**Background**

A university marine laboratory needs an uncrewed fishing catamaran for work in a sheltered bay. It drives to a point, stays there, and lowers a baited hook or a probe on a fishing line. Operators watch through its camera from the shore. They carry it to the water in a small van, launch it by hand and often catch it by hand or with a boathook.

**Goals**

- Lower 1 kg on 50 m of line, and wind it in at no less than 8 m/min.
- Sense a bite, the bottom and a slack line.
- Hold station for two hours in a current of 0.5 m/s and a wind of 10 m/s.
- Turn the camera at least 120 degrees to each side of straight ahead.
- Let crews change the batteries afloat or ashore without opening the electronics.
- Stop every drive with one button on the outside.

**Constraints**

- Volume: two boats a year. It is a middle-priced research tool.
- Size: at most 1.5 m long, 0.8 m wide and 0.9 m high, without loose cordage.
- Mass: at most 25 kg, so that two people can lift it.
- Draft: at most 0.25 m.
- It may run aground at 0.5 m/s on one side and must stay usable.
- A hand may snatch at it with 320 N.
- A snagged line may pull with up to 70 N, and must neither stall the drive nor bend the tackle.
- The line must not foul the propulsion.
- Environment: sea water, spray, sun and a freshwater rinse after use. The electronics stay dry.
- The camera is the laboratory's own, with a 1/4-20 UNC tripod thread.
- Instruments will be moved and added between campaigns.

# The design

## What loads this boat

Calm water asks little. At 0.5 m/s the underwater gear, about 0.02 m², drags with 128 Pa × 0.02 = 3 N. A 10 m/s wind on about 0.15 m² adds 60 Pa × 0.15 × 1.2 = 11 N. Holding station therefore needs about 14 N.

People, beaches and snags set the structure:

- **Grounding:** 18 kg at 0.5 m/s carries 2.3 J. If one leg springs back 18 mm, the force is 2 × 2.3 / 0.018, or about 260 N. I design for 270 N.
- **Snatch:** 320 N on a grab line, upward or 30 degrees above forward.
- **Snag:** 70 N at the rod's tip.

## Choices that fix the layout

| Question | Chosen | Rejected, and why |
|---|---|---|
| Steering while stationary | Two fixed reversible thrusters | One thruster and a rudder: without flow a rudder gives no side force |
| Thruster position | On struts between the hulls, 230 mm apart | Under the hulls, 550 mm apart: more turning moment, but the mounts go into the hull bottoms |
| Hull shell | Two halves joined on the centre plane, each drawn 70 mm deep over 220 mm | A tub with a deck: 220 mm deep over 140 mm wide, which thins the sheet badly |
| Frame | Slotted 20 mm aluminium profile | Welded tube: each moved instrument needs new welding, which also softens the T6 temper |
| Underwater motor | Flooded, with water-lubricated bushes | Dry motor: its shaft seal wears in sandy water, and a leak then ruins the windings |
| Holding the line | Self-locking worm gear | Spur gears: they need a separate brake |

One thruster ahead (23 N) and one astern (18 N) turn the boat with 41 N × 0.115 m = 4.7 N m.

Each hull is 1,220 mm long, 140 mm wide and 220 mm deep. At 75 mm immersion, about 8,300 mm² × 1.02 m displaces 8.5 litres. Three cross members lie sunk in the decks, on hard points bonded under the skins. Two rails run over them and carry most of the equipment; the fairing's uprights stand on the cross members.

## A leg that may hit the beach

A skid loops round each thruster and touches first on a gently sloping beach. Its 270 N acts 316 mm below the rail's centre, so the joint sees 85 N m. A butt screw 10 mm from the profile's edge would need 8.5 kN, and an M5 stainless screw yields at about 6.4 kN. A 5 mm 6061 plate therefore laps strut and rail, with screws 108 mm apart in one and 110 mm in the other.

- Rail: 85,300 / 733 mm³ = 116 MPa, against a yield of 170.
- Strut at the plate's lower screw: 270 × 236 / 733 = 87 MPa.
- Plate, if it carries everything: 780 N × 82 mm / 333 mm³ = 190 MPa, against about 240.

The plate has the thinnest margin of the three. A heavier leg would be stronger but stiffer, and would raise the force.

The grab line pulls the starboard post forward with 277 N, 245 mm above the rail. Unbraced, its foot screw alone would see 6.8 kN. A 15 × 5 mm brace takes 0.6 kN and buckles at π²EI/L² = 1.7 kN. The line's other end goes to an eye above a bar that bears up against both rails.

## Keeping the line out of the propellers

The line hangs behind the starboard thruster, which sucks when it runs astern. Twenty-four vanes and two rings screen each outlet, with openings of about 5.5 × 9 mm at the rim. The forward mouth has openings as fine, between twenty vanes, two rings and the motor's four arms; without them, fingers could reach the blades when the boat is caught by hand. Rope guards lap both ends of the propeller hub with a 0.25 mm gap, half the line's thickness. The spool's rims run in grooves with 0.2 mm of play.

## What each axis needs and gets

| Axis | Need | Available |
|---|---|---|
| Propellers | 14 N together | 46 N together; 0.3 N m each |
| Reel | 1 kg: 10 N × 23 mm = 0.23 N m; a 30 N working pull: 0.69 N m | 0.55 × 42/26 × 0.9 = 0.8 N m; peak 1.5 |
| Camera pan | Wind: below 0.1 N m | 0.7 N m |

The spool turns at 140 × 26/42 = 87 rpm. That winds 12.5 m/min when full and 9.3 when empty.

Five disc springs press the drag with 240 N. Wet, it slips at 240 × 0.15 × 2 × 11 mm = 0.8 N m, or 35 N on a full spool and 47 N on an empty one. Dry, I allow 70 N on an empty spool; that is 1.2 N m. The gear then carries 57 N on a 6 mm wide tooth, about 25 MPa. With its current limited to 2.8 A the motor would peak at 1.2 N m too, and could stall; the limit is 3.4 A, which gives 0.8 × 3.4 / 1.8 = 1.5 N m. Magnets in the spool count line, and strain gauges on the rod read its pull.

## Materials and processes for two boats a year

| Pieces | Material | Process, and what it asks |
|---|---|---|
| Hull skins | ASA | Thermoformed over a plug; 3 degrees of draft |
| Hull core | Closed-cell foam | Routed slabs with windows |
| Hard points | Phenolic laminate | Milled; blind threads keep water out |
| Seam strips, nozzles, boxes, pods | PA12 | Powder printed; no tooling, bearing seats machined afterwards |
| Frame members | 6063-T6 profile | Sawn, drilled, tapped |
| Strut plates | 6061-T6 | Laser cut, tumbled |
| Skids, thruster adapters, trays, top panel | 5052-H32 | Laser cut, some bent |
| Other fairing panels | ASA sheet | Laser cut |
| Reel plates, spool, foot | 6061-T6 | Milled or turned |
| Shafts, stays, deck fittings | Stainless 316 | Turned or laser cut |
| Gears | Brass C360 | Turned, hobbed |

Motors, servo, bearings, level wind, rod blank, electronic modules, batteries, connectors, corner brackets and fasteners are bought. The power and control boards are made for this boat.

## Power, cables and one stop button

A 252 Wh battery feeds thrusters and reel. At full thrust the shafts take 2 × 0.3 N m × 356 rad/s = 214 W, about 250 W from the battery, so it lasts an hour. Half thrust, 23 N together, takes about a third of that power. A separate 72 Wh pack keeps the computer alive when the drives stop.

The boat's own units fill ten sockets of the electronics box. Two more, under caps, give new instruments USB and 3 W together. They raise the pack's mean load from 14.4 W to 14.4 + 3 / 0.85 = 17.9 W, at which four fifths of its charge last 72 × 0.8 / 17.9 = 3.2 hours.

The stop button drops the contactor and the servo's converter, which cuts all four drives. Thruster cables run up the slots of struts and rails. Each outside unit unplugs from the closed electronics box, and each kind of plug has its own coding or thread.

## Building and servicing it

1. Glue strips and core into one skin, then close the other over them.
2. Lay the cross members in the decks. Join struts to rails on the bench, where a straight driver reaches the plate's screws.
3. Add rails, posts and crossbar, then thrusters, skids, pods and camera.
4. Fit the wired electronics box, switch box and battery shelf.
5. Fit rod and reel, then the fairing.
6. Lower the batteries through the hatch, which two thumb screws close.

A spanner reaches the drag nut through a plugged slot.

## Check against the brief

| Target | Verdict |
|---|---|
| 1 kg, 50 m, 8 m/min | Met: 60 m wound, 9.3 m/min at the slowest |
| Bite, bottom, slack | To be tested |
| Two hours on station | To be tested: the 14 N needed is less than half thrust, 23 N before the forward screens' loss, at which the battery should last at least two hours |
| Camera 120 degrees each side | Met: 135. The rod's tip bears 166 degrees, so the camera cannot face it |
| Battery change, box shut | Met: both batteries unplug outside the box, and the larger, 77 × 181 mm, lifts out through the 141 × 352 mm of the hatch that the switch box leaves free |
| One stop for all drives | Met: the button on the port panel opens the contactor of thrusters and reel, and cuts the servo's converter |
| 1.5 × 0.8 × 0.9 m | Met: 1.28 × 0.70 × 0.76 m |
| 25 kg | To be weighed: 16 kg budgeted, about 18 kg expected |
| Draft 0.25 m | Met by estimate: about 0.20 m under the skids |
| Grounding at 0.5 m/s | To be tested: strut, rail and plate stay below yield, but the plate's lower screw carries 270 × 344 / 108 = 860 N on a slot nut expected to grip with 1 kN; the skid hoop is unproven, and its bending under 270 N has to be calculated before release |
| 320 N snatch | To be tested: the brace asks 0.5 kN of a slot nut expected to grip with 1 kN |
| 70 N snag | To be tested: the rod's rest stay sees 133 MPa, in a 316 strip that may yield at 205, and the drive's peak of 1.5 N m stands against 1.2 from the dry drag |
| Line kept out of propellers | To be tested; the thrust that the forward screens cost has to be measured |
| Sea water, spray, sun and rinse, with dry electronics | To be tested; the reel is washable but not submersible. How hot the closed electronics box gets in the sun must be worked out first |
| Camera's 1/4-20 UNC thread | Met: the pan head's neck has it |
| Camera watched from the shore | Not shown: the picture depends on the computer's own wireless LAN, inside the box. Its range over water needs a link budget, and perhaps an outside aerial |
| Instruments moved and added | Met: the slots take mounts anywhere along them, and the electronics box has two spare sockets for USB instruments of 3 W together |
| Middle price | Not costed: the parts list has to be priced for two boats a year |

The rest stay would bend first in a dry snag; it is a flat strip on two screws. At 2 mm thick it would see about 300 MPa, so it is 3 mm thick, which leaves 300 × (2/3)² = 133 MPa. Tests have to show what the drag really grips when dry, and that the reel motor bears 3.4 A. The drag loses about 9% of its grip for each 0.1 mm of wear, so it needs resetting.

design.py (build123d, millimetres) builds the pieces and their assembly, and ends with product, the parts list, where each made piece names the folder of its shop programs. Its other words: bodies: what moves as one, the first standing still; joins: how the copies of a body hold; joints: a tree, each at 0 in the pose drawn; holds_by: the pair that keeps a setting, or hand, or load; couples: gears, screws, belts and cables; cables: drawn only; order: each copy with the way it comes from, and how far; show: about six seconds of the product at work; yearly: how many are made in a year; spec: the ratings, loads, sizes and flows of such a product; drives: what moves each axis; tools: tool points with their payload; balances: it walks, flies, swims or balances; unit: two parts of one bought reducer or screw. Part 1 of 5:

FILE: design.py
"""Uncrewed fishing catamaran: x forward from the transoms, y to port, z up from the soles of the skid."""

import functools
import math
from typing import NamedTuple

from build123d import *


X, Y, Z = Vector(1, 0, 0), Vector(0, 1, 0), Vector(0, 0, 1)
SIDES, SIDE_NAMES = (1, -1), ("port", "starboard")
UP = (Align.CENTER, Align.CENTER, Align.MIN)
DOWN = (Align.CENTER, Align.CENTER, Align.MAX)

# Fasteners and fits. Screws are stainless; those in metal threads, and the camera's stud, go in with medium threadlocker.
# Those under water are bedded in barrier paste instead, which keeps the sea out from between steel and aluminium.
CLEAR = {2.2: 2.6, 2.5: 2.9, 2.9: 3.3, 3: 3.4, 4: 4.5, 5: 5.5}
TAP_DRILL = {2.5: 2.05, 3: 2.5, 5: 4.2, 6.35: 5.1}
BLIND_M3 = (10, 12)  # tapped, drilled
PILOT = {2.2: 1.75, 2.9: 2.3}
BUTTON_HEAD = {2.5: (4.7, 1.4, 1.5), 3: (5.7, 1.65, 2), 4: (7.6, 2.2, 2.5), 5: (9.5, 2.75, 3)}  # across, high, key
PAN_HEAD = {2.2: (4.2, 1.83), 2.9: (5.5, 2.41)}
LOCK_NUT = {4: (7, 3.2, 5), 5: (8, 4.7, 6.2)}  # across flats, hexagon, overall
BEARINGS = {"686": (6, 8.2, 13, 5), "6801": (12, 14.9, 21, 5)}  # bore, inner ring, outside, width
BEARING_PRESS = {"686": 0.01, "6801": 0.08}  # in aluminium, in nylon
JOURNAL_PRESS = {"686": 0.005, "6801": 0.01}  # k5, m5
FLOATING_SEAT = (0.02, 0.2)  # wider, deeper than its bearing
WASHER, HEAVY_WASHER = (4.3, 9, 0.8), (5.3, 15, 2)  # bore, outside, thickness; the heavy one bridges a slot
SPACER_T = 2
PLATE_HOLE = 5  # for M4, cut by laser in 5 mm plate
SEAL_WASHER = (3.1, 6.4, 1)  # bonded, M3
LUG_T = 4  # printed, under a washer
PRINT_PLAY = 0.3  # a side
GASKET_T, GASKET_SET = 3, 2  # closed-cell foam: free, and squeezed to its stops
LEAD_IN = 0.4
RELIEF = (0.8, 2)  # behind a thread of 1 mm pitch: deep, wide

# Hull, about its centre plane and the crown of its deck
DECK = 340
HULL_Y = 275
HULL_HALF = 70
SKIN = 1.6
GLUE_LINE = 0.1
HULL_DRAFT = 3
EDGE_R = 8
BAND_STEP, BAND_BLEND = 1.5, 9
HULL_LINES = [  # x, half breadth, deck, crease, chine, keel
    (700, HULL_HALF, 0, -32, -165, -220), (800, HULL_HALF, 0, -32, -162, -220), (930, HULL_HALF, 0, -28, -145, -216),
    (1000, 66, 0, -24, -128, -208), (1060, 57, 0, -20, -110, -195), (1120, 43, 0, -16, -90, -172),
    (1160, 31, -1, -14, -76, -149), (1185, 22, -6, -18, -67, -128), (1203, 15, -15, -26, -60, -105),
    (1215, 10, -27, -37, -56, -79), (1220, 7, -38, -46, -54, -64)]
RIB_R, RIB_L, RIB_AT = 7, 198, (-1, -1, -110)
PANEL_AT, PANEL_SIZE, PANEL_DEPTH = (44, -98), (52, 104), 1.5
DIMPLES, DIMPLE_R, DIMPLE_DEPTH = [(54, -72), (54, -122)], 22, 0.9
STATIONS = (265, 590, 915)
NOTCH_W, NOTCH_DEPTH, NOTCH_R = 24, 22.5, 8
CLEAT_X, CLEAT_L, CLEAT_W, CLEAT_H = 58, 40, 16, 11
STRIP_W, STRIP_T, STRIP_STEM = 28, 1, (1100, 7)  # laps the seam from inside; narrows from this x to this width at the stem
STRIP_JOINTS, STRIP_LAP = (320, 600, 885), 12  # along the keel, where one length laps under the next
HULL_VENT, DRAIN_AT, DRAIN_D, DRAIN_L, DRAIN_FLANGE = (45, -21.5), (35, -180), 16, 10, (23, 2)  # in the port skin

# Slabs of closed-cell foam with windows, and hard points under the skin
MIDDLE_T, SIDE_T, FOAM_BOARD = 43.6, 45, 50
MIDDLE_OUTLINE = [(4, -9), (4, -204), (11, -211), (820, -211), (1000, -191), (1100, -152), (1160, -75), (1160, -14), (1140, -4), (9, -4)]
SIDE_OUTLINE = [(82, -8), (82, -165), (780, -165), (928, -146), (928, -8)]
BOW_CELL = [(948, -21), (948, -178), (995, -173), (1087, -137), (1142, -68), (1142, -21)]
CELL_RIM, CELL_R, SLAB_R = 16, 16, 6.5
HARD_W, HARD_DEPTH, HARD_HALF, HARD_TAPER, CHANNEL_W = 36, 41, 68.2, 19, 20.4
HARD_LAND, HARD_ARCH = 5, (62, 25, 9)  # glued below the notch; arch: wide, below the deck, radius
DECK_SCREW_Y, DECK_THREAD = 40, (15, 17.5)  # tapped, drilled: blind, so that no water passes

# Frame of 20 x 20 profile with 6 mm slots
PROFILE = 20
HALF = PROFILE / 2
SLOT = [(3.1, 10), (3.1, 8.2), (5.5, 8.2), (5.5, 6.56), (2.84, 3.9)]
SLOT_FLOOR, END_THREAD = SLOT[-1][1], 14
CROSS_L = 688
RAIL_Y, RAIL_FROM, RAIL_TO = 115, 68, STATIONS[2] + HALF
RAIL_Z, RAIL_TOP = DECK + HALF, DECK + PROFILE
STRUT_FROM, STRUT_L = 120, 268  # its lower end
# A joining plate laps each strut and its rail on their port side, within the outline of both and of the gusset
STRUT_PLATE_Z, STRUT_PLATE_X, STRUT_PLATE_WEB = (270, 378), (80, 190), 106  # screws in the strut, and in the rail; x of the web's toe
STRUT_PLATE_T, STRUT_PLATE_BLEND, STRUT_PLATE_R = 5, 20, 9  # thick; radius of its inside and outside corners
# Each skid is a hoop round its thruster: a sole under the nozzle, and a ramp of 35 degrees ahead of the nose
SKID_CORNERS = [(52, 15, 15), (125, 47.5, 40), (192, 72, 22), (62, 199, 15)]  # x, z and radius of heel, toe, bow and head
SKID_W, SKID_T, SKID_R, SKID_SCREW_Z = 14, 5, 3, (132, 199)
TIE_BAR_T = 4  # ties the struts' lower ends together
ANODE_D, ANODE_T = 35, 8
POST_X, POST_L = STATIONS[1], 268
POST_TOP = RAIL_TOP + POST_L
MAST_BRACE_Z, MAST_BRACE_X, MAST_BRACE = 500, 790, (15, 5)  # on the starboard post, and on its rail; wide, thick
ROD_POST_X, ROD_POST_L = 178, 250
UPRIGHT_Y, UPRIGHT_L = 192, 184
EYE_X, EYE_BAR_L = 865, 2 * RAIL_Y + PROFILE  # under the rails; a fifth upright on it takes the eye bolt
CROSSBAR_L, CROSSBAR_Z = 610, POST_TOP + HALF
ARM_L, ARM_COUNTERBORE = 66, 8
BRACKET, GUSSET, BRACKET_T = (20, 10), (28, 18), 3  # leg, hole from the corner
FITTING_W, FITTING_T, FITTING_TOP, FITTING_DROP, FITTING_R, FITTING_HOLE = 22, 1.5, 122, 26, 5, 6
TAPE_Z, TAPE = (561, 517), (15, 0.8)
MAST_TIE_Z, ROPE_D, KNOT_R = 481, 5, 8
TIE, STRUT_TIES, RAIL_TIE = (3.6, 1), (232, 290), 136  # they keep the thrusters' cables in the slots

# Thruster, about its shaft: z toward the nose, x toward the pad
THRUSTER_X, THRUSTER_Z = 116, 72
NOZZLE_R, DUCT_R, NOZZLE_AFT, NOZZLE_LIP = 48.5, 39, -38, 9
VANES, VANE_T, SCREEN_RINGS = 24, 1, (26.5, 33)  # a screen over the aft mouth, with cells too small for a bight of the line
INLET_Z = (0.5, 6.5)  # cells as small between the arms in the forward mouth
GUARD_GAP, GUARD_T, GUARD_LAP = 0.25, 2, 3.5  # rope guards over both ends of the propeller's hub, half as far off as the line is thick
HUB_PLAY, ARM_PLAY, RECESS_R = 0.05, 0.03, 2.2  # machined fits that centre the hub on the rotor, and the nozzle on the arms
PAD_H, PAD_Z, PAD_PITCH = 52, -18.5, 19  # four M3 on a 19 mm square
HUB_R, HUB_WALL, BASE_H, WEB = 20, 2.5, 14, (6, 9)
TUBE_D, TUBE_END, BUSH_D, BUSH_L, BUSH_FLANGE = 11, -15, 7, 5, (10, 1)
ARM_PAD = (35, 44.3, 9.6, -2, 8)  # inner and outer radius, width, from, to
ARM_SCREW_Z, ARM_SCREW_SEAT = 3, 46
NOSE_L, NOSE_ROOM, NOSE_LIP, NOSE_SCREW_R, NOSE_SCREW_ANGLES, NOSE_SEAT = 36, 8, 1.5, 14.5, (135, 315), 22
NOSE_COUNTERBORE, NOSE_NOTCH = 6, 28  # from this height the counterbores are open to the side, and their wall ends 1.7 thick
TAIL_HUB, TAIL_L, TAIL_SEAT = -28.5, 28, 8
LEAD_R, LEAD_TILT, LEAD_KNEE, LEAD_D = 12, 35, 15, 5
LEAD_MOUTH_D, LEAD_MOUTH_Z = 6, 21.5  # blunts the lip over which the lead leaves the nose
STATOR_D, STATOR_Z = 28, (-14, -3)
ROTOR_D, ROTOR_BORE, ROTOR_Z, ROTOR_PLATE = 35, 29, (-23, -1), 4
SHAFT_D, SHAFT_TOP, SHAFT_SEAT, SHAFT_PLAY, SHAFT_PRESS = 5, 17, 6.5, 0.1, 0.02
BUSH_PRESS = 0.08  # closes the bore by about half as much
COLLAR_D, COLLAR_L, COLLAR_ANGLE, END_FLOAT = 12, 6, 225, 0.1
PROP_D, PROP_PITCH, PROP_CAP, PROP_SCREW_R, BLADE_Z = 76, 56, 2.5, 10, -13
BLADE = [(15, 21, 3.6), (23, 28, 2.9), (31, 31, 2.3), (38.5, 21, 1.8)]  # radius, chord, thickness
ADAPTER_W, ADAPTER_T, ADAPTER_FOOT, ADAPTER_H, ADAPTER_HOLES, ADAPTER_BEND, ADAPTER_R = 30, 4, 45, 62, (24, 49), 5, 4

# Electronics box, about the middle of its underside
BOX_X, BOX_L, BOX_W, BOX_H, BOX_R, BOX_WALL = 406, 212, 220, 116, 22, 2.5
RIM, RIM_H, LUG_X = 2.5, 6, 98
LID_GAP, LID_H, LID_T, LIP_H = 0.5, 21, 3, 6
LID_END_Y, LID_SIDE_X = (-66, -22, 22, 66), (-64, 0, 64)  # screws close enough to keep the foam squeezed by a quarter
LID_INSET, LID_BOSS = 10.5, (9, 16)  # across, high
LID_HOLE, LID_WASHER = 3.8, (3.1, 7, 1)  # room for the 0.7 by which two prints differ; the washer still seals on 1.2 all round
GLAND_D, GLAND_L, GLAND_THREAD = 12, 22, 8
SOCKET_L, SOCKET_DEPTH, SOCKET_WALL, SOCKET_KEY, PLUG_FROM, PLUG_L = 13, 7, 2, 1.2, 4.5, 38  # IEC 61076-2, M12
SUPPLY_D, SUPPLY_NUT = 24, 30  # the drive rail's two-pole connectors
TNC_D, TNC_PITCH = 11.1, 0.907  # 7/16-28 UNEF
# No plug fits a socket of another kind. Each coding is drawn as a second key at an angle of its own
CODINGS = {"Battery": (SUPPLY_D, (0, 60)), "Supply": (SUPPLY_D, (0, 180)), "Power": (GLAND_D, (0, 60)), "Logic": (GLAND_D, (0, 180)),
           "Reel": (GLAND_D, (0, 80)), "Signal": (GLAND_D, (0, 105)), "Servo": (GLAND_D, (0, 130)), "Stop": (GLAND_D, (0, 155)),
           "Aerial": (TNC_D, ())}  # the nose's thread, and its keys
SOCKETS = {  # kind, forward (1) or aft wall, y, z
    "port": ("Power", -1, 60, 50), "starboard": ("Power", -1, -60, 50), "reel": ("Reel", -1, -30, 66),
    "starboard pod": ("Aerial", -1, -60, 78), "supply": ("Supply", 1, -45, 46), "logic": ("Logic", 1, 30, 48), "stop": ("Stop", 1, 60, 48),
    "servo": ("Servo", 1, 60, 78), "camera": ("Signal", 1, 30, 78), "port pod": ("Aerial", 1, -30, 78),
    "forward spare": ("Signal", 1, -60, 78), "aft spare": ("Signal", -1, 60, 78)}
VENT = (30, 66)
STRAP_W, STRAP_T, STRAP_X = 20, 1.5, 357
# What the box holds
TRAY_L, TRAY_W, TRAY_T, TRAY_R, TRAY_Z, TRAY_HOLES = 190, 204, 2, 18, 8.5, (172, 160)
STANDOFF_D, STANDOFF_L, CLAMP_STANDOFF_L = 4.2, 8, 14
PCB_T, PCB_R, PCB_INSET, PCB_HOLE = 1.6, 3, 4, 3.2
POWER_AT, POWER_SIZE = (25, 0), (108, 64)
POWER_PLUGS = {"battery": (46, 0), "port": (-11, 22), "starboard": (-11, -22), "reel": (-48, -13), "link": (-48, 11)}
CONTROL_AT, CONTROL_SIZE = (25, 66), (108, 56)
CONTROL_PLUGS = {"logic": (48, -13.5), "stop": (48, -0.5), "servo": (48, 13), "link": (-33, -22), "computer": (-14, -22),
                 "reel": (4, -22), "port": (20, -22), "starboard": (34, -22), "radio": (-35, 22), "imu": (-17, 22)}
VOLTS = 14.4
COMPUTER_AT, COMPUTER_SIZE, COMPUTER_HOLES = (34, -66), (85, 56), (58, 49)
ESC_AT, ESC_SIZE, ESC_CLAMP = (-58, 16), (45, 24, 10), (12, 84, 72)  # clamp: wide, long, between its screws
GNSS_AT, GNSS_SIZE = (-57, -68), (45, 38, 10)
RADIO_AT, RADIO_SIZE = (-52, 82), (35, 22, 10)
DIPOLE_AT, DIPOLE_SIZE = (-48, 78), (56, 10, 1)  # x and z on the port wall, well above the tray
IMU_AT, IMU_SIZE = (-48, 57), (22, 22, 6)

# Fairing
FAIRING_T, TOP_T = 2, 2
TOP_EDGE = 0.3  # chamfer round both faces of the top panel
FAIRING_FROM, FAIRING_TO, FAIRING_H = 545, 932, 187
FAIRING_Z, FAIRING_Y = DECK + 1, UPRIGHT_Y + HALF
SIDE_SCREW_Z, FRONT_SCREW_Z = (368, 470), (390, 495)
HATCH_TO, HATCH_W, HATCH_COVER_X, HATCH_SCREW_X = 830, 352, (700, 846), 770  # both batteries lift out under the cover
CLINCH, THUMB_HEAD = (7.9, 2, 5.4, 0.9), (16, 3.5)  # M4; body across and high, shank across and high
SWITCH_D, SWITCH_L, SWITCH_Z, STOP_X = 22, 36, 495, 880  # the stop button, on the port side
SWITCH_KEY = (3.2, 24.1)  # notch of IEC 60947-5-1: wide, over the hole
SWITCH_THREAD, BEZEL_D, BEZEL_H, STOP_STROKE, KNOB_D, KNOB_H = 14, 30, 4, 4, 40, 21
STEM_D, STEM_L, STEM_COLLAR = 12, 8, (15, 2)

# Batteries
BATTERY_X, BATTERY_SIZE, BATTERY_SOCKET, BATTERY_STRAP_X = 734, (77, 181, 95), ("Battery", 18, -1), 722  # socket: kind, x, side
PACK_X, PACK_SIZE, PACK_SOCKET, PACK_STRAP_X = 798, (46, 80, 75), ("Logic", 10, 1), 789
SOCKET_DROP, LEAD_PITCH = 25, 8
SHELF_SCREW_X, SHELF_BEND, SHELF_LIP, SHELF_LIP_R, SHELF_LIP_Y, TONGUE_Y = (705, 763), 2, 20, 5, 100, 52

# Switch box, about the middle of its underside
TUB_X, TUB_SIZE, TUB_R, TUB_H, TUB_WALL, TUB_RIM, TUB_BOSS_H, TUB_LUG_X = 650, (77, 181), 10, 108, 2, 5, 10, 31
HOOD_H, HOOD_EAR_T, HOOD_SCREW_GRID = 48, 3, (44, 190)
FUSE_Y, FUSE_SIZE, CONTACTOR_Y, CONTACTOR_SIZE, EAR_X, EAR_T = -44, (26, 56, 22), 6, (30, 36, 34), 21, 2
ISOLATOR_Z, ISOLATOR_D, ISOLATOR_L, ISOLATOR_FLANGE, ISOLATOR_SCREWS, STUD_PITCH, STUD = 70, 44, 40, (56, 3), 44, 22, (6, 12)
TUB_GLANDS = {  # wall, along it, z
    "battery": (-Y, 0, 22), "pack": (Y, 15, 22), "plus": (-X, -62, 85), "logic": (-X, 18, ISOLATOR_Z + STUD_PITCH / 2), "coil": (-X, 6, 26)}
TUB_VENT, HOLDER_AT, HOLDER_L = (-Y, 0, 83), (Y, -15, 22), 28

# Pan head, about its axis and the top of the arm
PAN_X, PAN_ANGLE, PAN_RANGE = 526, 45, 135  # the servo's 270 degrees
HOUSING_X, HOUSING_W, HOUSING_H, HOUSING_FLOOR, HOUSING_ROOF, COVER_T = (-20, 58), 30, 53, 7, 3.5, 2
HOUSING_SCREW_X = (0, 26)
COVER_SCREWS = [(x, z) for x in (-14.5, 46) for z in (22, 46)]
DRIVER_WAY = 6  # up to the servo's screws
COVER_PILOT_L, COVER_BOSS = 5.5, (5, 7)  # boss: across, long, where a screw of the cover passes the lead's room
SERVO_X, SERVO_W, SERVO_Z, TAB_Z, TAB_L, TAB_T, TAB_HOLES = (-10, 30), 20, (11.5, 48.5), 38.5, 54, 2.5, (48, 10)
MOUNT_D, MOUNT_WAIST, MOUNT_T, SERVO_DROP = 6, 4.4, 1.2, 4.3  # rubber mounts in the tabs; room to pass the spline under the neck
SPLINE_TEETH, SPLINE_ROOT, SPLINE_D, SPLINE_L, SPLINE_PLAY, CHIP_ROOM, SERVO_LEAD = 25, 5.4, 5.9, 4.5, 0.1, 0.5, (42, 18)
NECK_D, NECK_TOP, NECK_SEAT = 26, 76, 59
TRIPOD_D, TRIPOD_PITCH, TRIPOD_DEPTH = 6.35, 1.27, 12  # 1/4-20 UNC
CAMERA_SIZE, CAMERA_FOOT = (26, 95, 27), 11

# Antenna pod, about the middle of the crossbar
POD_Y, POD_W, POD_R, POD_H, POD_FLOOR = 290, 56, 14, 27, 4
PLANE_D, PLANE_T = 110, 1.5
RADOME_W, RADOME_H, RADOME_WALL, RADOME_DRAFT, POD_SCREWS = 60, 24, 2, 9, 38
RADOME_FOOT, RADOME_EARS, RADOME_EAR_D, RADOME_SPOUT = (2, 4), [(10, -37), (10, 37)], 9, (9, 12)  # foot: proud, high; spout: across, long
SMALL_CLINCH = (6.3, 1.5, 4.2, 0.9)  # M3, under the ears
PATCH_W, PATCH_H = 26, 9

# Rod: z along it from the butt, x above it
ROD_BUTT, ROD_ANGLE = (558, -146, 371), 21.5
BLANK_D, BLANK_BORE, BLANK_Z = 13.9, 10, (4, 595)
TIP_Z, TIP_END_D = (565, 652), 7
GRIP_D, GRIP_BORE, CAP_L, GRIP_TO = 30, 14, 10, 210
SEAT_D, SEAT_Z, SEAT_THREAD, SEAT_FLAT = 20, (260, 370), 36, 9
HOOD_D, HOOD_BORE, HOOD_L, HOOD_DEPTH, NUT_D, NUT_L = 28, 25.2, 14, 7.5, 26, 18
FOREGRIP_TO, FOREGRIP_END_D = 461, 25
FERRULE_D, FERRULE_RIM, FERRULE_L, FERRULE_LIP = 18, 20, 34, 2
# A strain-gauge bridge on the blank reads the pull on the line, 25 microstrain a newton
GAUGE_Z, GAUGE_D, GAUGE_LEAD_ANGLE = (495.5, 504.5), 18, 140
GUIDES = {"Bumper guide": (520, 90, BLANK_D, 15, 8), "Large guide": (612, 180, BLANK_BORE, 38, 16),
          "Small guide": (632, 180, BLANK_BORE, 20, 9)}  # z, turned by, bore, stand-off, ring
ROLLER_AT, ROLLER_D, ROLLER_GROOVE, ROLLER_W, ROLLER_PIN = (7.5, 4), 9, 7, 3, 2  # in the tip guide: below the rod, beyond its end
CHEEK, CHEEK_Y, BRIDGE_X, BRIDGE_EYE = [(3.2, -4), (6, -4), (14.5, 1), (14.5, 10), (5, 10), (3.2, 6)], (1.7, 2.7), (13, 14.5), 3
HOME_SIZE, BEAD_D, BEAD_L = (8, 5, 3), 8, 4  # a switch on the port cheek senses the bead, which stops on the bridge
SINKER_D, SINKER_L, SINKER_DROP, LINE_M, LINE_GAUGE = 6, 18, 13, 50, 0.5
SINKER_EYES = ((1.2, 2.2), (2, 14.5))  # across, below its top: for the line, and for the snap of a probe or rig
STAY_T, REST_STAY_T, STAY_PITCH, STAY_SLOT = 2, 3, 12.5, (7.5, 4.6)  # a snag bends the rest stay most
LONG_STAY, REST_STAY = (15, 16), (20, 14)  # wide, pitches
BUTT_STAY_Z, BUTT_STAY_ANGLE, CLIP_HOLE, CLIP_W, CLIP_T, REST_X = 386, 26, 7, 12, 2, 114
CLIP_D = 28  # squeezes the foam grip
REST_Z, REST_DEPTH, REST_BRIDGE, BAND_W, BAND_T = (463, 493), 28, 3, 8, 0.5
BAND_PLAY, REST_MOUTH = 1, 235  # at this angle the tunnel's outer wall ends square, on the starboard side

# Reel, about its spool: x aft, y up, z to port
REEL_Z, REEL_RISE = 332, 42
FOOT_L, FOOT_W, FOOT_T, FOOT_BODY, FOOT_CHANNEL = 63, 10, 2.5, (37, 8.8), (19.6, 6)  # 63 mm reel foot
REEL_HALF, PLATE_T, PLATE_R, LOBE_R, SEAT_RELIEF = 18, 7, 35, 18, 10
SCREW_R, PILLAR_ANGLES, FOOT_ANGLES, PILLAR_D, GUIDE_BAR = 30, (75, 180), (245, 295), 6, (35, 12)  # angles from the rod
SPOOL_D, SPOOL_HALF, SPOOL_FLANGE, ARBOR_D, LINE_D, SPOOL_BORE = 51, 17, 3, 34, 46, 8
SPOOL_LIP, LIP_GROOVE, LIP_PLAY = (3, 2.5), (4, 2), 0.2  # wide, deep: the rims run in the plates, closer than the line is thick
SPOOL_PRESS, SPOOL_LAND, SPOOL_SLIP, GEAR_PLAY = 0.025, 8, 0.04, 0.05  # the short land takes 3 kN to press, and holds 8 N m
PILLAR_SEAT, DOWEL, DOWEL_PRESS, DOWEL_BOSS, SPIGOT_PLAY = 2, (3, 10), 0.01, (8, 7), 0.02
HALL_R, HALL_ANGLE, HALL_D, HALL_L, HALL_LEAD_R, MAGNET, MAGNETS = 18, 66, 5, 6, 28, (3, 2), 8  # poles in turn: 18 mm of line a count
MODULE, MAIN_TEETH, SMALL_TEETH, BACKLASH, GEAR_Z, GEAR_W, GEAR_HUB = 1, 42, 26, 0.15, 31, 6, (16, 7)
JOURNAL_D, FLAT, DRAG_D, DRAG_T, DRAG_WASHER_T, SPOOL_SHAFT_END = 6, 2.5, 32, 2, 1, 51.5
# Five disc springs in series, squeezed from 5.25 to 4.3, press with 240 N. Wet (friction 0.15), the drag then slips at 0.8 N m, or
# 35 N on the line: above the 0.7 N m that a working pull of 30 N asks, and below the drive's peak. A tenth of wear costs 9 per cent.
DISCS, DISC, DISC_FREE, SPRING_GAP, SPANNER_SLOT = 5, (5.2, 15, 0.6), 1.05, 4.3, (23, 6)  # DIN 2093; ISO 3318 spanner of 8
LEVEL_LEAD, LEVEL_TRAVEL, LEVEL_D, CARRIAGE_W, CARRIAGE_Z, EYE_H = 4, 13, 8, 8, 11, 20
SHEET_T = 3  # the motor's cover
CASE_WALL, CASE_NOSE_R, CASE_WEB, CASE_TOP, CASE_RIM, COVER_BOSS_R, STOP_PAD_D = 3, 25.5, 52.5, 85.5, (2, 4), 4.5, 5.2
MOTOR_PILOT, SHAFT_SEAL, SEAL_PRESS, SEAL_BOSS, CASE_VENT = (10, 2), (12, 2), 0.1, (16, 1.5), (0, 21.5)
CABLE_GROMMET, LEAD_GROMMET = (8, 4.5), (3.5, 1.3)  # hole, cable
SLEEVE_Y, SLEEVE_SCREW_Y, GROMMET_AT, HOME_GROMMET_AT, GAUGE_GROMMET_AT = (-22, 34), (-12, 22), (24, 71), (11, 77), (11, 59.5)
AMPLIFIER_AT, AMPLIFIER_SIZE = (1, -20), (12, 9, 5)
CASE_DRAIN, CASE_DRAIN_ANGLES = (20, 4), (256, 277)  # slots in the gear room's floor, on both sides of the screw's boss at its lowest point
MOTOR_COVER_SCREWS = [(-22, 19), (-19, -21.5), (19, 26), (8, -29), (44, 21), (44, -21), (75, 0)]  # all round the gasket
GEARBOX, GEARBOX_NOSE, GEARBOX_HOLES, MOTOR_CAN = (46, 32, 25), 15, [(x, y) for x in (9, -24) for y in (9, -9)], (28, 38)
DOME_R, DOME_FLANGE, DOME_H, DOME_BOSS_D, DOME_THREAD, DOME_THREAD_L = 34, 2.5, 17, 38, 30, 8
CAP_HEAD, CAP_THREAD_L, CAP_DISH = (35, 4), 5, (12, 1)


# ---------------------------------------------------------------- sizes worked out from those above

def polar(r, degrees):
    return r * math.cos(math.radians(degrees)), r * math.sin(math.radians(degrees))


def grid(length, width, at=(0, 0)):
    return [(at[0] + i * length / 2, at[1] + j * width / 2) for i in (1, -1) for j in (1, -1)]


def turned(point, degrees):
    return polar(math.hypot(*point), math.degrees(math.atan2(point[1], point[0])) + degrees)


FALL = math.tan(math.radians(HULL_DRAFT))
HARD_BAY = HARD_W + 2 * GLUE_LINE
CROSS_HOLES = [CROSS_L / 2 + s * HULL_Y + t * DECK_SCREW_Y for s in SIDES for t in SIDES] + [CROSS_L / 2 + s * RAIL_Y for s in SIDES]
STRUT_HOLE = RAIL_Z - STRUT_FROM
ARM_HOLES = [POST_X - HALF - PAN_X - x for x in HOUSING_SCREW_X]
FITTING_HOLES = [HULL_Y + t * DECK_SCREW_Y - CROSS_L / 2 - SPACER_T for t in SIDES]
UPRIGHTS = [*((x, s * UPRIGHT_Y) for x in STATIONS[1:] for s in SIDES), (EYE_X, 0)]
LID_TOP = BOX_H + GASKET_SET + LID_T
GUARD_D, ADAPTER_PAD = 2 * (HUB_R + GUARD_GAP), THRUSTER_X + PAD_Z - RAIL_FROM
STRUT_X, TIE_BAR_Z, TIE_BAR_HOLES = RAIL_FROM - HALF, STRUT_FROM - TIE_BAR_T, [*((0, s * RAIL_Y) for s in SIDES), (0, 0)]
STRUT_PLATE_HOLES = [*((STRUT_X, z) for z in STRUT_PLATE_Z), *((x, RAIL_Z) for x in STRUT_PLATE_X)]
MAST_BRACE_L = math.hypot(MAST_BRACE_X - POST_X, MAST_BRACE_Z - RAIL_Z)
LID_END_SCREWS = [(s * (BOX_L / 2 - LID_INSET), y) for s in SIDES for y in LID_END_Y]
LID_SIDE_SCREWS = [(x, s * (BOX_W / 2 - LID_INSET)) for s in SIDES for x in LID_SIDE_X]
LID_SCREWS = LID_END_SCREWS + LID_SIDE_SCREWS
PAD_HOLES = grid(PAD_PITCH, PAD_PITCH)
POWER_HOLES, CONTROL_HOLES = (grid(l - 2 * PCB_INSET, w - 2 * PCB_INSET) for l, w in (POWER_SIZE, CONTROL_SIZE))
BOARD_POSTS = [(at[0] + x, at[1] + y) for at, holes in ((POWER_AT, POWER_HOLES), (CONTROL_AT, CONTROL_HOLES)) for x, y in holes]
COMPUTER_MOUNTS = grid(*COMPUTER_HOLES, (10, 0))
COMPUTER_POSTS = [(COMPUTER_AT[0] + x, COMPUTER_AT[1] + y) for x, y in COMPUTER_MOUNTS]
CLAMP_POSTS = [(ESC_AT[0], s * ESC_CLAMP[2] / 2) for s in SIDES]
TAB_SCREWS = grid(*TAB_HOLES, (sum(SERVO_X) / 2, 0))
HOOD_SCREWS, HATCH_SCREWS = grid(*HOOD_SCREW_GRID), [(HATCH_SCREW_X, s * (HATCH_W / 2 + FAIRING_Y) / 2) for s in SIDES]
EARS = [(s * EAR_X, y) for y in (FUSE_Y, CONTACTOR_Y) for s in SIDES]
SHELF_FROM, SHELF_TO, TONGUE_TO = *(BATTERY_X - s * BATTERY_SIZE[0] / 2 for s in SIDES), PACK_X + PACK_SIZE[0] / 2
SHELF_LIPS = [(SHELF_FROM, -1, (-SHELF_LIP_Y, SHELF_LIP_Y)), *((SHELF_TO, 1, (s * (TONGUE_Y + 4), s * SHELF_LIP_Y)) for s in SIDES),
              (TONGUE_TO, 1, (-TONGUE_Y, TONGUE_Y))]  # where the bend begins, which way, and its span
LEVEL_X = MODULE * (MAIN_TEETH + SMALL_TEETH) / 2
LEVEL_AT = polar(LEVEL_X, ROD_ANGLE)
PINION_AT = (LEVEL_AT[0] + math.sqrt((MODULE * SMALL_TEETH) ** 2 - LEVEL_AT[1] ** 2), 0)
GUIDE_BAR_AT = turned(GUIDE_BAR, ROD_ANGLE)
REEL_SCREWS = [polar(SCREW_R, a + ROD_ANGLE) for a in PILLAR_ANGLES + FOOT_ANGLES]
FOOT_HOLES = [polar(SCREW_R, a) for a in FOOT_ANGLES]
HALL_AT, HALL_LEAD_AT = polar(HALL_R, HALL_ANGLE), polar(HALL_LEAD_R, HALL_ANGLE)
MAGNETS_AT = [polar(HALL_R, HALL_ANGLE + 360 * k / MAGNETS) for k in range(MAGNETS)]
PILLARS = [*REEL_SCREWS[:len(PILLAR_ANGLES)], GUIDE_BAR_AT]
DOWELS = [polar(SCREW_R, 235), (37, -20)]
GROOVE_D = SPOOL_D + 2 * LIP_PLAY
ROLLER_R = (ROLLER_GROOVE + LINE_GAUGE) / 2
PLATE_OUT = REEL_HALF + PLATE_T
DRAG_FROM, DRAG_TO = GEAR_Z - DRAG_WASHER_T - DRAG_T, GEAR_Z + GEAR_W + DRAG_WASHER_T + DRAG_T
DRAG_STEP = DRAG_TO - 0.5  # the journal ends inside the outer drag plate
MOTOR_FACE = CASE_WEB + CASE_WALL
SEAL_Z = CASE_WEB - SEAL_BOSS[1]
GEAR_SCREW_Z = GEAR_Z + GEAR_W + GEAR_HUB[1] / 2

# A tooth of the main gear points at the level wind; the small gears are turned to mesh, the pinion with its screw downward.
TOOTH = 360 / SMALL_TEETH
LEVEL_TURN = ROD_ANGLE + 180 + TOOTH / 2
PINION_TURN = (2 * math.degrees(math.atan2(-LEVEL_AT[1], PINION_AT[0] - LEVEL_AT[0])) - LEVEL_TURN + TOOTH / 2) % TOOTH - 7 * TOOTH


def place(at, z=Z, x=None):
    """A piece's origin at a point, with its z, and if it matters its x, along these directions."""
    return Location(Plane(origin=at, x_dir=x, z_dir=z))


def flat(points, z=0.0, toward=Z):
    """Places at these (x, y), at one height."""
    return [place((x, y, z), toward, X) for x, y in points]


def spot(frame, *point):
    return (frame * Pos(*point)).position


def way(frame, *direction):
    return spot(frame, *direction) - frame.position


VENT_ON_HULL = place((HULL_VENT[0], polar(HULL_HALF, HULL_DRAFT)[0], HULL_VENT[1]), Y, X)
DRAIN_ON_HULL = place((DRAIN_AT[0] * FALL, *DRAIN_AT), (-1, FALL, 0), Z)
SKIN_HOLES = ((VENT_ON_HULL, GLAND_D + 0.5), (DRAIN_ON_HULL, DRAIN_D + 0.5))
ROD = place(ROD_BUTT, (-polar(1, ROD_ANGLE)[0], 0, polar(1, ROD_ANGLE)[1]), (polar(1, ROD_ANGLE)[1], 0, polar(1, ROD_ANGLE)[0]))
REEL = place(spot(ROD, REEL_RISE, 0, REEL_Z), Y, -X)
SLEEVE_AT = (REEL.position.X - ROD_POST_X, -RAIL_Y - ROD_BUTT[1])  # the post's x and z in the reel
GROMMET, HOME_GROMMET, GAUGE_GROMMET = (
    Rot(0, 0, math.degrees(math.asin((PLATE_R - CASE_NOSE_R) / PINION_AT[0]))) * place((x, -PLATE_R, z), -Y)
    for x, z in (GROMMET_AT, HOME_GROMMET_AT, GAUGE_GROMMET_AT))
SPANNER = Rot(0, 0, ROD_ANGLE + sum(PILLAR_ANGLES) / 2) * Pos(0, 0, DRAG_TO + SPRING_GAP + LOCK_NUT[5][1] / 2)
STAY_Y = -RAIL_Y - HALF
MAST_BRACE_TOP, MAST_BRACE_FOOT = Vector(POST_X, STAY_Y, MAST_BRACE_Z), Vector(MAST_BRACE_X, STAY_Y, RAIL_Z)
BUTT_STAY_END = Vector(POST_X, STAY_Y, BUTT_STAY_Z)
BUTT_STAY_WAY = Vector(-polar(1, BUTT_STAY_ANGLE)[0], 0, polar(1, BUTT_STAY_ANGLE)[1])
CLIP_BOLT = BUTT_STAY_END + BUTT_STAY_WAY * CLIP_HOLE * STAY_PITCH
BRACE_TOP = Vector(POST_X, STAY_Y, CLIP_BOLT.Z + math.sqrt((LONG_STAY[1] * STAY_PITCH) ** 2 - (POST_X - CLIP_BOLT.X) ** 2))
REST_BOLT = Vector(REST_X, STAY_Y, RAIL_Z + REST_STAY[1] * STAY_PITCH)
CLIP_IN_ROD, REST_IN_ROD = (spot(ROD.inverse(), *p) for p in (CLIP_BOLT, REST_BOLT))


# ---------------------------------------------------------------- sketches and cutters that several pieces use

def half_section(*points):
    """The (radius, z) outline of a round piece."""
    with BuildSketch(Plane.XZ) as sketch:
        Polygon(*points, align=None)
    return sketch.sketch


def ring_section(bore, outside, start, end, edge=0.0):
    """The half section of a ring, with its edges broken."""
    with BuildSketch(Plane.XZ) as sketch:
        with Locations(((bore + outside) / 4, (start + end) / 2)):
            Rectangle((outside - bore) / 2, abs(end - start))
        if edge:
            chamfer([v for v in sketch.vertices() if v.X > 1e-6], edge)
    return sketch.sketch


def belt(*circles, plane=Plane.XY):
    """What a taut band encloses round circles (x, y, radius), listed anticlockwise."""
    pairs = list(zip(circles, circles[1:] + circles[:1]))
    normals = [math.degrees(math.atan2(b[1] - a[1], b[0] - a[0]) - math.acos((a[2] - b[2]) / math.dist(a[:2], b[:2]))) for a, b in pairs]
    with BuildSketch(plane) as sketch:
        with BuildLine():
            for k, (a, b) in enumerate(pairs):
                CenterArc(a[:2], a[2], normals[k - 1], (normals[k] - normals[k - 1]) % 360)
                Line(*(Vector(c[:2]) + polar(c[2], normals[k]) for c in (a, b)))
        make_face()
    return sketch.sketch


def rounded(length, width, radius, z=0.0, grow=0.0):
    with BuildSketch(Plane.XY.offset(z)) as sketch:
        RectangleRounded(length + 2 * grow, width + 2 * grow, radius + grow)
    return sketch.sketch


def tapped_hole(d, depth, drilled):
    """A blind thread that runs down from z = 0, with the tap drill's point below it."""
    core = TAP_DRILL[d] / 2
    with BuildPart() as hole:
        revolve(half_section((0, 0), (0, -drilled - 0.6 * core), (core, -drilled), (core, -depth), (d / 2, -depth), (d / 2, 0)))
    return hole.part


def lead_in(d):
    """The chamfer in the mouth of a bore that runs down from z = 0."""
    with BuildPart() as cone:
        Cone(d / 2 - LEAD_IN, d / 2 + LEAD_IN, 2 * LEAD_IN, align=DOWN)
    return cone.part


def mouths(low, high):
    """Both ends of a bore along z."""
    return Pos(0, 0, high), place((0, 0, low), -Z)


def block(x, y, z):
    """A box between two values on each axis."""
    with BuildPart() as box:
        with Locations((sum(x) / 2, sum(y) / 2, sum(z) / 2)):
            Box(*(abs(b - a) for a, b in (x, y, z)))
    return box.part


def both(half):
    return -half, half


# ---------------------------------------------------------------- standard parts

def make_button_screw(d, length):
    across, high, key = BUTTON_HEAD[d]
    with BuildPart() as screw:
        with BuildSketch(Plane.XZ):
            with BuildLine():
                Polyline((key * 0.62, high), (0, high), (0, -length), (0.38 * d, -length), (d / 2, 0.12 * d - length), (d / 2, 0),
                         (across / 2, 0), (across / 2, 0.15 * high))
                RadiusArc((across / 2, 0.15 * high), (key * 0.62, high), -0.6 * across)
            make_face()
        revolve()
        with BuildSketch(Plane.XY.offset(high)):
            RegularPolygon(key / 2, 6, major_radius=False)
        extrude(amount=-0.6 * high, mode=Mode.SUBTRACT)
    return screw.part


def make_tapping_screw(d, length):
    across, high = PAN_HEAD[d]
    with BuildPart() as screw:
        revolve(half_section((0, high), (0, -length), (0.1 * d, -length), (d / 2, 0.8 * d - length), (d / 2, 0), (across / 2, 0),
                             (across / 2, 0.55 * high), (across / 3, high)))
        with BuildSketch(Plane.XY.offset(high)):
            Rectangle(across / 2, d / 5)
            Rectangle(d / 5, across / 2)
        extrude(amount=-high / 2, mode=Mode.SUBTRACT)
    return screw.part


def make_cap_screw(d, length):
    with BuildPart() as screw:
        Cylinder(d / 2, length, align=DOWN)
        Cylinder(0.9 * d, d, align=UP)
        with BuildSketch(Plane.XY.offset(d)):
            RegularPolygon(0.4 * d, 6, major_radius=False)
        extrude(amount=-d / 2, mode=Mode.SUBTRACT)
    return screw.part


def make_set_screw(d, length):
    with BuildPart() as screw:
        revolve(ring_section(0, d, -length, 0, 0.12 * d))
        with BuildSketch():
            RegularPolygon(d / 4, 6, major_radius=False)
        extrude(amount=-d / 2, mode=Mode.SUBTRACT)
    return screw.part


def make_nut(d, flats, high, overall=0):
    with BuildPart() as nut:
        with BuildSketch():
            RegularPolygon(flats / 2, 6, major_radius=False)
        extrude(amount=high)
        if overall:
            Cone(0.49 * flats, 0.44 * flats, overall, align=UP)
        Hole(d / 2)
    return nut.part


def make_ring(bore, outside, start, end, edge=0.0):
    """Any plain ring or tube."""
    with BuildPart() as ring:
        revolve(ring_section(bore, outside, start, end, edge))
    return ring.part


def make_washer(bore, outside, thickness):
    return make_ring(bore, outside, 0, thickness)


def make_inner_ring(name):
    bore, inner, _, width = BEARINGS[name]
    return make_ring(bore, inner, 0, width)


def make_outer_ring(name):
    _, inner, outside, width = BEARINGS[name]
    with BuildPart() as ring:
        race = (inner + outside) / 4
        revolve(half_section((inner / 2 + 0.05, 0.3), (race, 0.3), (race, 0), (outside / 2, 0), (outside / 2, width), (race, width),
                             (race, width - 0.3), (inner / 2 + 0.05, width - 0.3)))
    return ring.part


def make_slot_nut():
    """M4, for the 6 mm slot: the profile's face is z = 0, and the slot runs along x. A sprung ball keeps it where it is put."""
    lip = SLOT[1][1] - HALF
    half = [(2.9, -0.6), (2.9, lip), (5, lip), (5, -3.3), (3.1, -5.2)]
    with BuildPart() as nut:
        with BuildSketch(Plane.YZ):
            Polygon(*[(-y, z) for y, z in half], *half[::-1], align=None)
        extrude(amount=5, both=True)
        with Locations((3.5, 0, SLOT_FLOOR - HALF + 1.25)):
            Sphere(1.25)
        Hole(2)
    return nut.part


def make_bracket(leg, hole):
    """Die-cast, with a web at each side; the legs lie along x and z."""
    with BuildPart() as bracket:
        with BuildSketch(Plane.XZ):
            Polygon((0, 0), (leg, 0), (leg, BRACKET_T), (BRACKET_T, leg), (0, leg), align=None)
        extrude(amount=HALF - 0.2, both=True)
        add(block((BRACKET_T, leg), both(HALF - 2.5), (BRACKET_T, leg)), mode=Mode.SUBTRACT)
        with Locations(Pos(hole, 0, 0), place((0, 0, hole), X)):
            Cylinder(CLEAR[4] / 2, 2 * BRACKET_T, mode=Mode.SUBTRACT)
    return bracket.part


def make_gland():
    with BuildPart() as gland:
        revolve(half_section((0, -GLAND_THREAD), (6, -GLAND_THREAD), (6, 5.5), (8.3, 5.5), (8.3, 17), (6, GLAND_L), (0, GLAND_L)))
        with BuildSketch():
            RegularPolygon(7.5, 6, major_radius=False)
        extrude(amount=3.5)
        Hole(3.25)
    return gland.part

def contact_outline(kind, z, play=0.0):
    """The insert of a round connector; grooves key and code it."""
    d, keys = CODINGS[kind]
    r = d / 2 - SOCKET_WALL - play
    with BuildSketch(Plane.XY.offset(z)) as outline:
        Circle(r)
        for angle in keys:
            with Locations(polar(r, angle)):
                Rectangle(2 * SOCKET_KEY, SOCKET_KEY + 2 * play, rotation=angle, mode=Mode.SUBTRACT)
    return outline.sketch


def shank_of(kind):
    return max(CODINGS[kind][0], GLAND_D)


def make_socket_nose(kind):
    with BuildPart() as nose:
        Cylinder(CODINGS[kind][0] / 2, SOCKET_L, align=UP)
        extrude(contact_outline(kind, SOCKET_L), -SOCKET_DEPTH, mode=Mode.SUBTRACT)
    return nose.part


def make_socket(kind):
    """Its flange seals on the wall at z = 0."""
    with BuildPart() as socket:
        add(make_socket_nose(kind))
        Cylinder(shank_of(kind) / 2, GLAND_THREAD, align=DOWN)
        with BuildSketch():
            RegularPolygon(shank_of(kind) * 2 / 3, 6, major_radius=False)
        extrude(amount=PLUG_FROM - 1)
    return socket.part


def make_plug(kind):
    """As it sits on a socket whose foot is z = 0; its ring screws on, and presses a seal."""
    r = CODINGS[kind][0] / 2
    ring = r + SOCKET_WALL
    with BuildPart() as plug:
        revolve(half_section((r, PLUG_FROM), (ring, PLUG_FROM), (ring, SOCKET_L + 4), (r + 1, SOCKET_L + 5), (r + 1, PLUG_L - 8),
                             (0.75 * r, PLUG_L), (0, PLUG_L), (0, SOCKET_L), (r, SOCKET_L)))
        extrude(contact_outline(kind, SOCKET_L, 0.1), 0.5 - SOCKET_DEPTH)
    return plug.part


def make_socket_cap():
    """Closes a spare socket, on the thread that its plug would take."""
    r = CODINGS["Signal"][0] / 2
    ring, top = r + SOCKET_WALL, SOCKET_L + 3
    with BuildPart() as cap:
        revolve(half_section((r, PLUG_FROM), (ring, PLUG_FROM), (ring, top), (0, top), (0, SOCKET_L), (r, SOCKET_L)))
    return cap.part


def make_vent(high=6):
    with BuildPart() as vent:
        Cylinder(GLAND_D / 2, GLAND_THREAD, align=DOWN)
        revolve(ring_section(0, 17, 0, high, 1))
    return vent.part


def make_strap(*circles, width=STRAP_W, thickness=STRAP_T):
    """Webbing or a band, drawn taut round these corners (x, y, radius)."""
    with BuildPart() as strap:
        extrude(belt(*[(x, y, r + thickness) for x, y, r in circles]), width / 2, both=True)
        extrude(belt(*circles), width, both=True, mode=Mode.SUBTRACT)
    return strap.part


def corners(half, low, high, below=0.5, above=0.5):
    """The four corners of something square that a strap passes round."""
    return [(below - half, low + below, below), (half - below, low + below, below), (half - above, high - above, above),
            (above - half, high - above, above)]


def make_wrap(width, thickness):
    """Tape or a cable tie round the profile."""
    with BuildPart() as wrap:
        extrude(rounded(PROFILE, PROFILE, 1, grow=thickness), width / 2, both=True)
        extrude(rounded(PROFILE, PROFILE, 1), width, both=True, mode=Mode.SUBTRACT)
    return wrap.part


def make_plate_tie():
    """A cable tie round the profile and the strut plate, which lies on its +y side."""
    width, thickness = TIE
    with BuildPart() as tie:
        with BuildSketch():
            with Locations((0, STRUT_PLATE_T / 2)):
                RectangleRounded(PROFILE + 2 * thickness, PROFILE + STRUT_PLATE_T + 2 * thickness, thickness)
                Rectangle(PROFILE, PROFILE + STRUT_PLATE_T, mode=Mode.SUBTRACT)
        extrude(amount=width / 2, both=True)
    return tie.part


# ---------------------------------------------------------------- hulls

def faired(rows, count=22):
    """Rows on a curve through the given ones that never overshoots them, closer together toward the stem."""
    steps = [math.dist((a[0], a[5]), (b[0], b[5])) for a, b in zip(rows, rows[1:])]
    rates = [[(v - u) / h for u, v in zip(a, b)] for a, b, h in zip(rows, rows[1:], steps)]
    slopes = [rates[0], *([2 * p * q / (p + q) if p * q > 0 else 0 for p, q in zip(a, b)] for a, b in zip(rates, rates[1:])), rates[-1]]
    out = []
    for i in range(count):
        s, k = sum(steps) * math.sin(1.25 * i / (count - 1)) / math.sin(1.25), 0
        while k < len(steps) - 1 and s > steps[k]:
            s, k = s - steps[k], k + 1
        t, h = s / steps[k], steps[k]
        out.append([(1 + 2 * t) * (1 - t) ** 2 * a + t * (1 - t) ** 2 * h * p + t * t * (3 - 2 * t) * b + t * t * (t - 1) * h * q
                    for a, b, p, q in zip(rows[k], rows[k + 1], slopes[k], slopes[k + 1])])
    return out


def inside_of(rows, inset):
    """The same lines, moved in square to the surface."""
    out = []
    for k, (x, half, deck, crease, chine, keel) in enumerate(rows):
        a, b = rows[max(k - 1, 0)], rows[min(k + 1, len(rows) - 1)]
        slope = [(v - u) / (b[0] - a[0]) for u, v in zip(a, b)]
        back = inset * slope[5] / math.hypot(1, slope[5])
        narrower, lower, higher = (sign * inset * math.hypot(1, slope[i]) - slope[i] * back for i, sign in ((1, -1), (2, -1), (5, 1)))
        out.append((x - back, half + narrower, deck + lower, crease, chine, keel + higher))
    return out


def hull_section(x, half, deck, crease, chine, keel, edge, lean=0.0):
    """Half a frame: crowned deck, round edge, sheer band, flat side and round bilge."""
    r, low = min(edge, 0.7 * half, 0.55 * (deck - crease)), half - BAND_STEP * min(1, half / 50)
    side, blend = deck - (half - r) * FALL, min(BAND_BLEND, (crease - chine) / 2)
    with BuildSketch(Plane((x, 0, 0), x_dir=(lean, 1, 0), z_dir=(1, -lean, 0))) as frame:
        with BuildLine():
            Line((0, deck), (half - r, side))
            Bezier((half - r, side), (half - 0.45 * r, side - 0.55 * r * FALL), (half, side - 0.45 * r), (half, side - r))
            Line((half, side - r), (half, crease))
            Bezier((half, crease), (half, crease - blend / 3), (low, crease - 2 * blend / 3), (low, crease - blend))
            Line((low, crease - blend), (low, chine))
            Bezier((low, chine), (low, chine - 0.6 * (chine - keel)), (0.55 * low, keel + 0.15 * low), (0, keel))
            Line((0, keel), (0, deck))
        make_face()
    return frame.sketch


@functools.cache
def hull_body(inset):
    """The port half of a hull as a plain solid, so far inside its outer face."""
    rows, edge = inside_of(faired(HULL_LINES), inset), EDGE_R - inset
    bow = [hull_section(*row, edge) for row in rows]
    _, half, deck, crease, chine, keel = rows[0]
    rounding = [(edge - along, edge - across) for along, across in (polar(edge, a) for a in range(0, 91, 15))]
    stern = [hull_section(inset + x, half - i, deck - i, crease, chine, keel + i, edge - 0.7 * i, FALL) for x, i in rounding]
    with BuildPart() as body:
        loft(stern)
        loft([stern[-1], bow[0]], ruled=True)
        loft(bow)
    return body.part


@functools.cache
def hull_form(inset):
    """The same, with the transom's rib and the sunk panel."""
    panel_floor = HULL_HALF - BAND_STEP - PANEL_DEPTH - inset
    with BuildPart() as form:
        add(hull_body(inset))
        with BuildSketch(Plane.XZ.offset(-RIB_AT[1])):
            with Locations((RIB_AT[0], RIB_AT[2])):
                SlotCenterToCenter(RIB_L, 2 * (RIB_R - inset), rotation=90)
            split(bisect_by=Plane.YZ.offset(RIB_AT[0]))
        revolve(axis=Axis(RIB_AT, Z))
        split(bisect_by=Plane.XZ, keep=Keep.BOTTOM)
        with BuildSketch(Plane.XZ.offset(-panel_floor)):
            with Locations(PANEL_AT):
                RectangleRounded(*PANEL_SIZE, EDGE_R)
        extrude(amount=-PANEL_DEPTH - 0.3, taper=-65, mode=Mode.SUBTRACT)
        with Locations(*[(x, panel_floor + DIMPLE_R - DIMPLE_DEPTH, z) for x, z in DIMPLES]):
            Sphere(DIMPLE_R, mode=Mode.SUBTRACT)
    return form.part


@functools.cache
def notched_skin():
    with BuildPart() as skin:
        add(hull_form(0))
        add(hull_form(SKIN), mode=Mode.SUBTRACT)
        with BuildSketch(Plane.XZ):
            with Locations(*[(x, 0) for x in STATIONS]):
                RectangleRounded(NOTCH_W, 2 * NOTCH_DEPTH, NOTCH_R)
        extrude(amount=-HULL_HALF - 1, mode=Mode.SUBTRACT)
    return skin.part


def make_left_skin():
    """A vent high on its side lets the hull breathe, and a bung low in its transom drains it."""
    with BuildPart() as skin:
        add(notched_skin())
        for at, d in SKIN_HOLES:
            with Locations(at):
                Cylinder(d / 2, 4 * SKIN, mode=Mode.SUBTRACT)
    return skin.part


def make_right_skin():
    with BuildPart() as skin:
        add(mirror(notched_skin(), Plane.XZ, mode=Mode.PRIVATE))
    return skin.part


def make_seam_strip(k):
    """The k-th length, from astern, of the strip that is glued inside the seam of both skins. It is printed to their shape, from the
    aft hard point round transom, keel and stem to the forward one; each length ends in a tongue that is glued over the next."""
    inset, (taper, stem), length = SKIN + GLUE_LINE, STRIP_STEM, HULL_LINES[-1][0]
    start, end = (0, *STRIP_JOINTS, length + STRIP_LAP)[k:k + 2]
    span = lambda a, b: block((a, b), both(STRIP_W), (-DECK, 1))
    with BuildPart() as strip:
        add(hull_body(inset))
        with BuildSketch(Plane.XY.offset(1)):
            Polygon((-1, -1), (length, -1), (length, stem / 2), (taper, STRIP_W / 2), (-1, STRIP_W / 2), align=None)
        extrude(amount=-DECK, mode=Mode.INTERSECT)
        add(span(start + GLUE_LINE, end + STRIP_LAP), mode=Mode.INTERSECT)
        add(block((STATIONS[0] - HARD_BAY / 2, STATIONS[2] + HARD_BAY / 2), both(STRIP_W), (-HARD_DEPTH, 0)), mode=Mode.SUBTRACT)
        add(hull_body(inset + STRIP_T) & span(start - 1, end - STRIP_LAP), mode=Mode.SUBTRACT)
        if end in STRIP_JOINTS:
            add(hull_body(inset + 2 * STRIP_T + GLUE_LINE), mode=Mode.SUBTRACT)
            add(span(end, end + 2 * STRIP_LAP) - hull_body(inset + STRIP_T + GLUE_LINE), mode=Mode.SUBTRACT)
        mirror(about=Plane.XZ)
    return strip.part


def make_stern_strip():
    return make_seam_strip(0)


def make_keel_strip():
    return make_seam_strip(1)


def make_forefoot_strip():
    return make_seam_strip(2)


def make_stem_strip():
    return make_seam_strip(3)


def make_deck_strip():
    """A straight length of flat strip under the deck's seam, from one hard point to the next; it flexes to the crown."""
    crown, half = -SKIN - GLUE_LINE, STRIP_W / 2
    top = [(half, crown - half * FALL), (0, crown), (-half, crown - half * FALL)]
    with BuildPart() as strip:
        with BuildSketch(Plane.YZ.offset(HARD_BAY / 2)):
            Polygon(*top, *[(y, z - STRIP_T) for y, z in top[::-1]], align=None)
        extrude(amount=STATIONS[1] - STATIONS[0] - HARD_BAY)
    return strip.part


def make_drain_bush():
    """Its flange is glued on the transom."""
    flange, high = DRAIN_FLANGE
    with BuildPart() as bush:
        revolve(half_section((GLAND_D / 2, -DRAIN_L), (DRAIN_D / 2, -DRAIN_L), (DRAIN_D / 2, 0), (flange / 2, 0), (flange / 2 - 1, high),
                             (GLAND_D / 2, high)))
    return bush.part


def make_drain_bung():
    """A seal is moulded under its head."""
    with BuildPart() as bung:
        add(make_vent(high=3))
        with BuildSketch(Plane.XY.offset(3)):
            SlotOverall(14, 3)
        extrude(amount=5)
    return bung.part


def make_slab(outline, cells, thickness):
    """A slab lies flat: x along the hull, y up."""
    with BuildPart() as slab:
        with BuildSketch():
            Polygon(*outline, align=None)
            for x in STATIONS:
                with Locations((x, 0)):
                    RectangleRounded(HARD_BAY, 2 * (HARD_DEPTH + SLAB_R), SLAB_R, mode=Mode.SUBTRACT)
        extrude(amount=thickness)
        for cell in cells:
            with BuildSketch() as window:
                Polygon(*cell, align=None)
                fillet(window.vertices(), CELL_R)
            extrude(amount=thickness, mode=Mode.SUBTRACT)
    return slab.part


def cells_between(aft, top, bottom):
    """One cell in each bay between the stern and the hard points."""
    starts, ends = [aft, *(x + HARD_W / 2 for x in STATIONS)], [x - HARD_W / 2 for x in STATIONS]
    return [[(a + CELL_RIM, top - CELL_RIM), (a + CELL_RIM, bottom + CELL_RIM), (b - CELL_RIM, bottom + CELL_RIM),
             (b - CELL_RIM, top - CELL_RIM)] for a, b in zip(starts, ends)]


def slab_cells(outline, below=0.0):
    xs, zs = zip(*outline)
    return cells_between(min(xs), max(zs), min(zs) + below)


def make_middle_slab():
    return make_slab(MIDDLE_OUTLINE, [*slab_cells(MIDDLE_OUTLINE), BOW_CELL], MIDDLE_T)


def make_side_slab():
    return make_slab(SIDE_OUTLINE, slab_cells(SIDE_OUTLINE, CELL_RIM / 2), SIDE_T)


def make_hard_point():
    """Bedded in adhesive behind the skins' notch, which it closes."""
    crown, shoulder, (span, arch, r) = -SKIN - 0.15, -NOTCH_DEPTH - HARD_LAND, HARD_ARCH
    half = [(HARD_HALF, crown - HARD_HALF * FALL), (HARD_HALF, shoulder), (HARD_HALF - HARD_TAPER, -HARD_DEPTH)]
    with BuildPart() as hard:
        with BuildSketch(Plane.YZ) as outline:
            Polygon((0, crown), *[(-y, z) for y, z in half], *half[::-1], align=None)
            fillet([v for v in outline.vertices() if abs(v.Y - half[0][1]) < 1e-6], EDGE_R - 1)
            with Locations((0, -HARD_DEPTH)):
                RectangleRounded(span, 2 * (HARD_DEPTH - arch), r, mode=Mode.SUBTRACT)
        extrude(amount=HARD_W / 2, both=True)
        add(block(both(CHANNEL_W / 2), both(HULL_HALF), (-PROFILE, 0)), mode=Mode.SUBTRACT)
        with Locations(*[(0, s * DECK_SCREW_Y, -PROFILE) for s in SIDES]):
            add(tapped_hole(5, *DECK_THREAD), mode=Mode.SUBTRACT)
    return hard.part


def make_cleat():
    """Its sole fits the crown of the deck."""
    sole = GLUE_LINE
    with BuildPart() as cleat:
        with BuildSketch(Plane.XZ) as side:
            half = [(CLEAT_L / 2, -2), (CLEAT_L / 2, 2), (6, 3), (6, CLEAT_H - 4), (0.35 * CLEAT_L, CLEAT_H - 3), (0.35 * CLEAT_L, CLEAT_H)]
            Polygon(*half, *[(-x, z) for x, z in half[::-1]], align=None)
            fillet([v for v in side.vertices() if v.Y > 0], 1)
        extrude(amount=CLEAT_W / 2, both=True)
        with BuildSketch(Plane.YZ):
            Polygon((0, sole), (-CLEAT_W, sole - CLEAT_W * FALL), (0, -CLEAT_H), (CLEAT_W, sole - CLEAT_W * FALL), align=None)
        extrude(amount=CLEAT_L, both=True, mode=Mode.SUBTRACT)
    return cleat.part


# ---------------------------------------------------------------- frame

@functools.cache
def profile_section():
    with BuildSketch() as section:
        RectangleRounded(PROFILE, PROFILE, 1)
        with PolarLocations(0, 4):
            Polygon(*[(-x, y) for x, y in SLOT], *SLOT[::-1], align=None, mode=Mode.SUBTRACT)
        Circle(TAP_DRILL[5] / 2, mode=Mode.SUBTRACT)
    return section.sketch


def make_member(length, tapped=(), holes=(), screw=5):
    """A length of profile along z, tapped M5 at these ends and drilled along x at these heights."""
    with BuildPart() as member:
        extrude(profile_section(), length)
        for end in tapped:
            with Locations((0, 0, end)):
                Cylinder(2.5, 2 * END_THREAD, mode=Mode.SUBTRACT)
        for z in holes:
            with Locations(place((0, 0, z), X)):
                Cylinder(CLEAR[screw] / 2, PROFILE, mode=Mode.SUBTRACT)
    return member.part
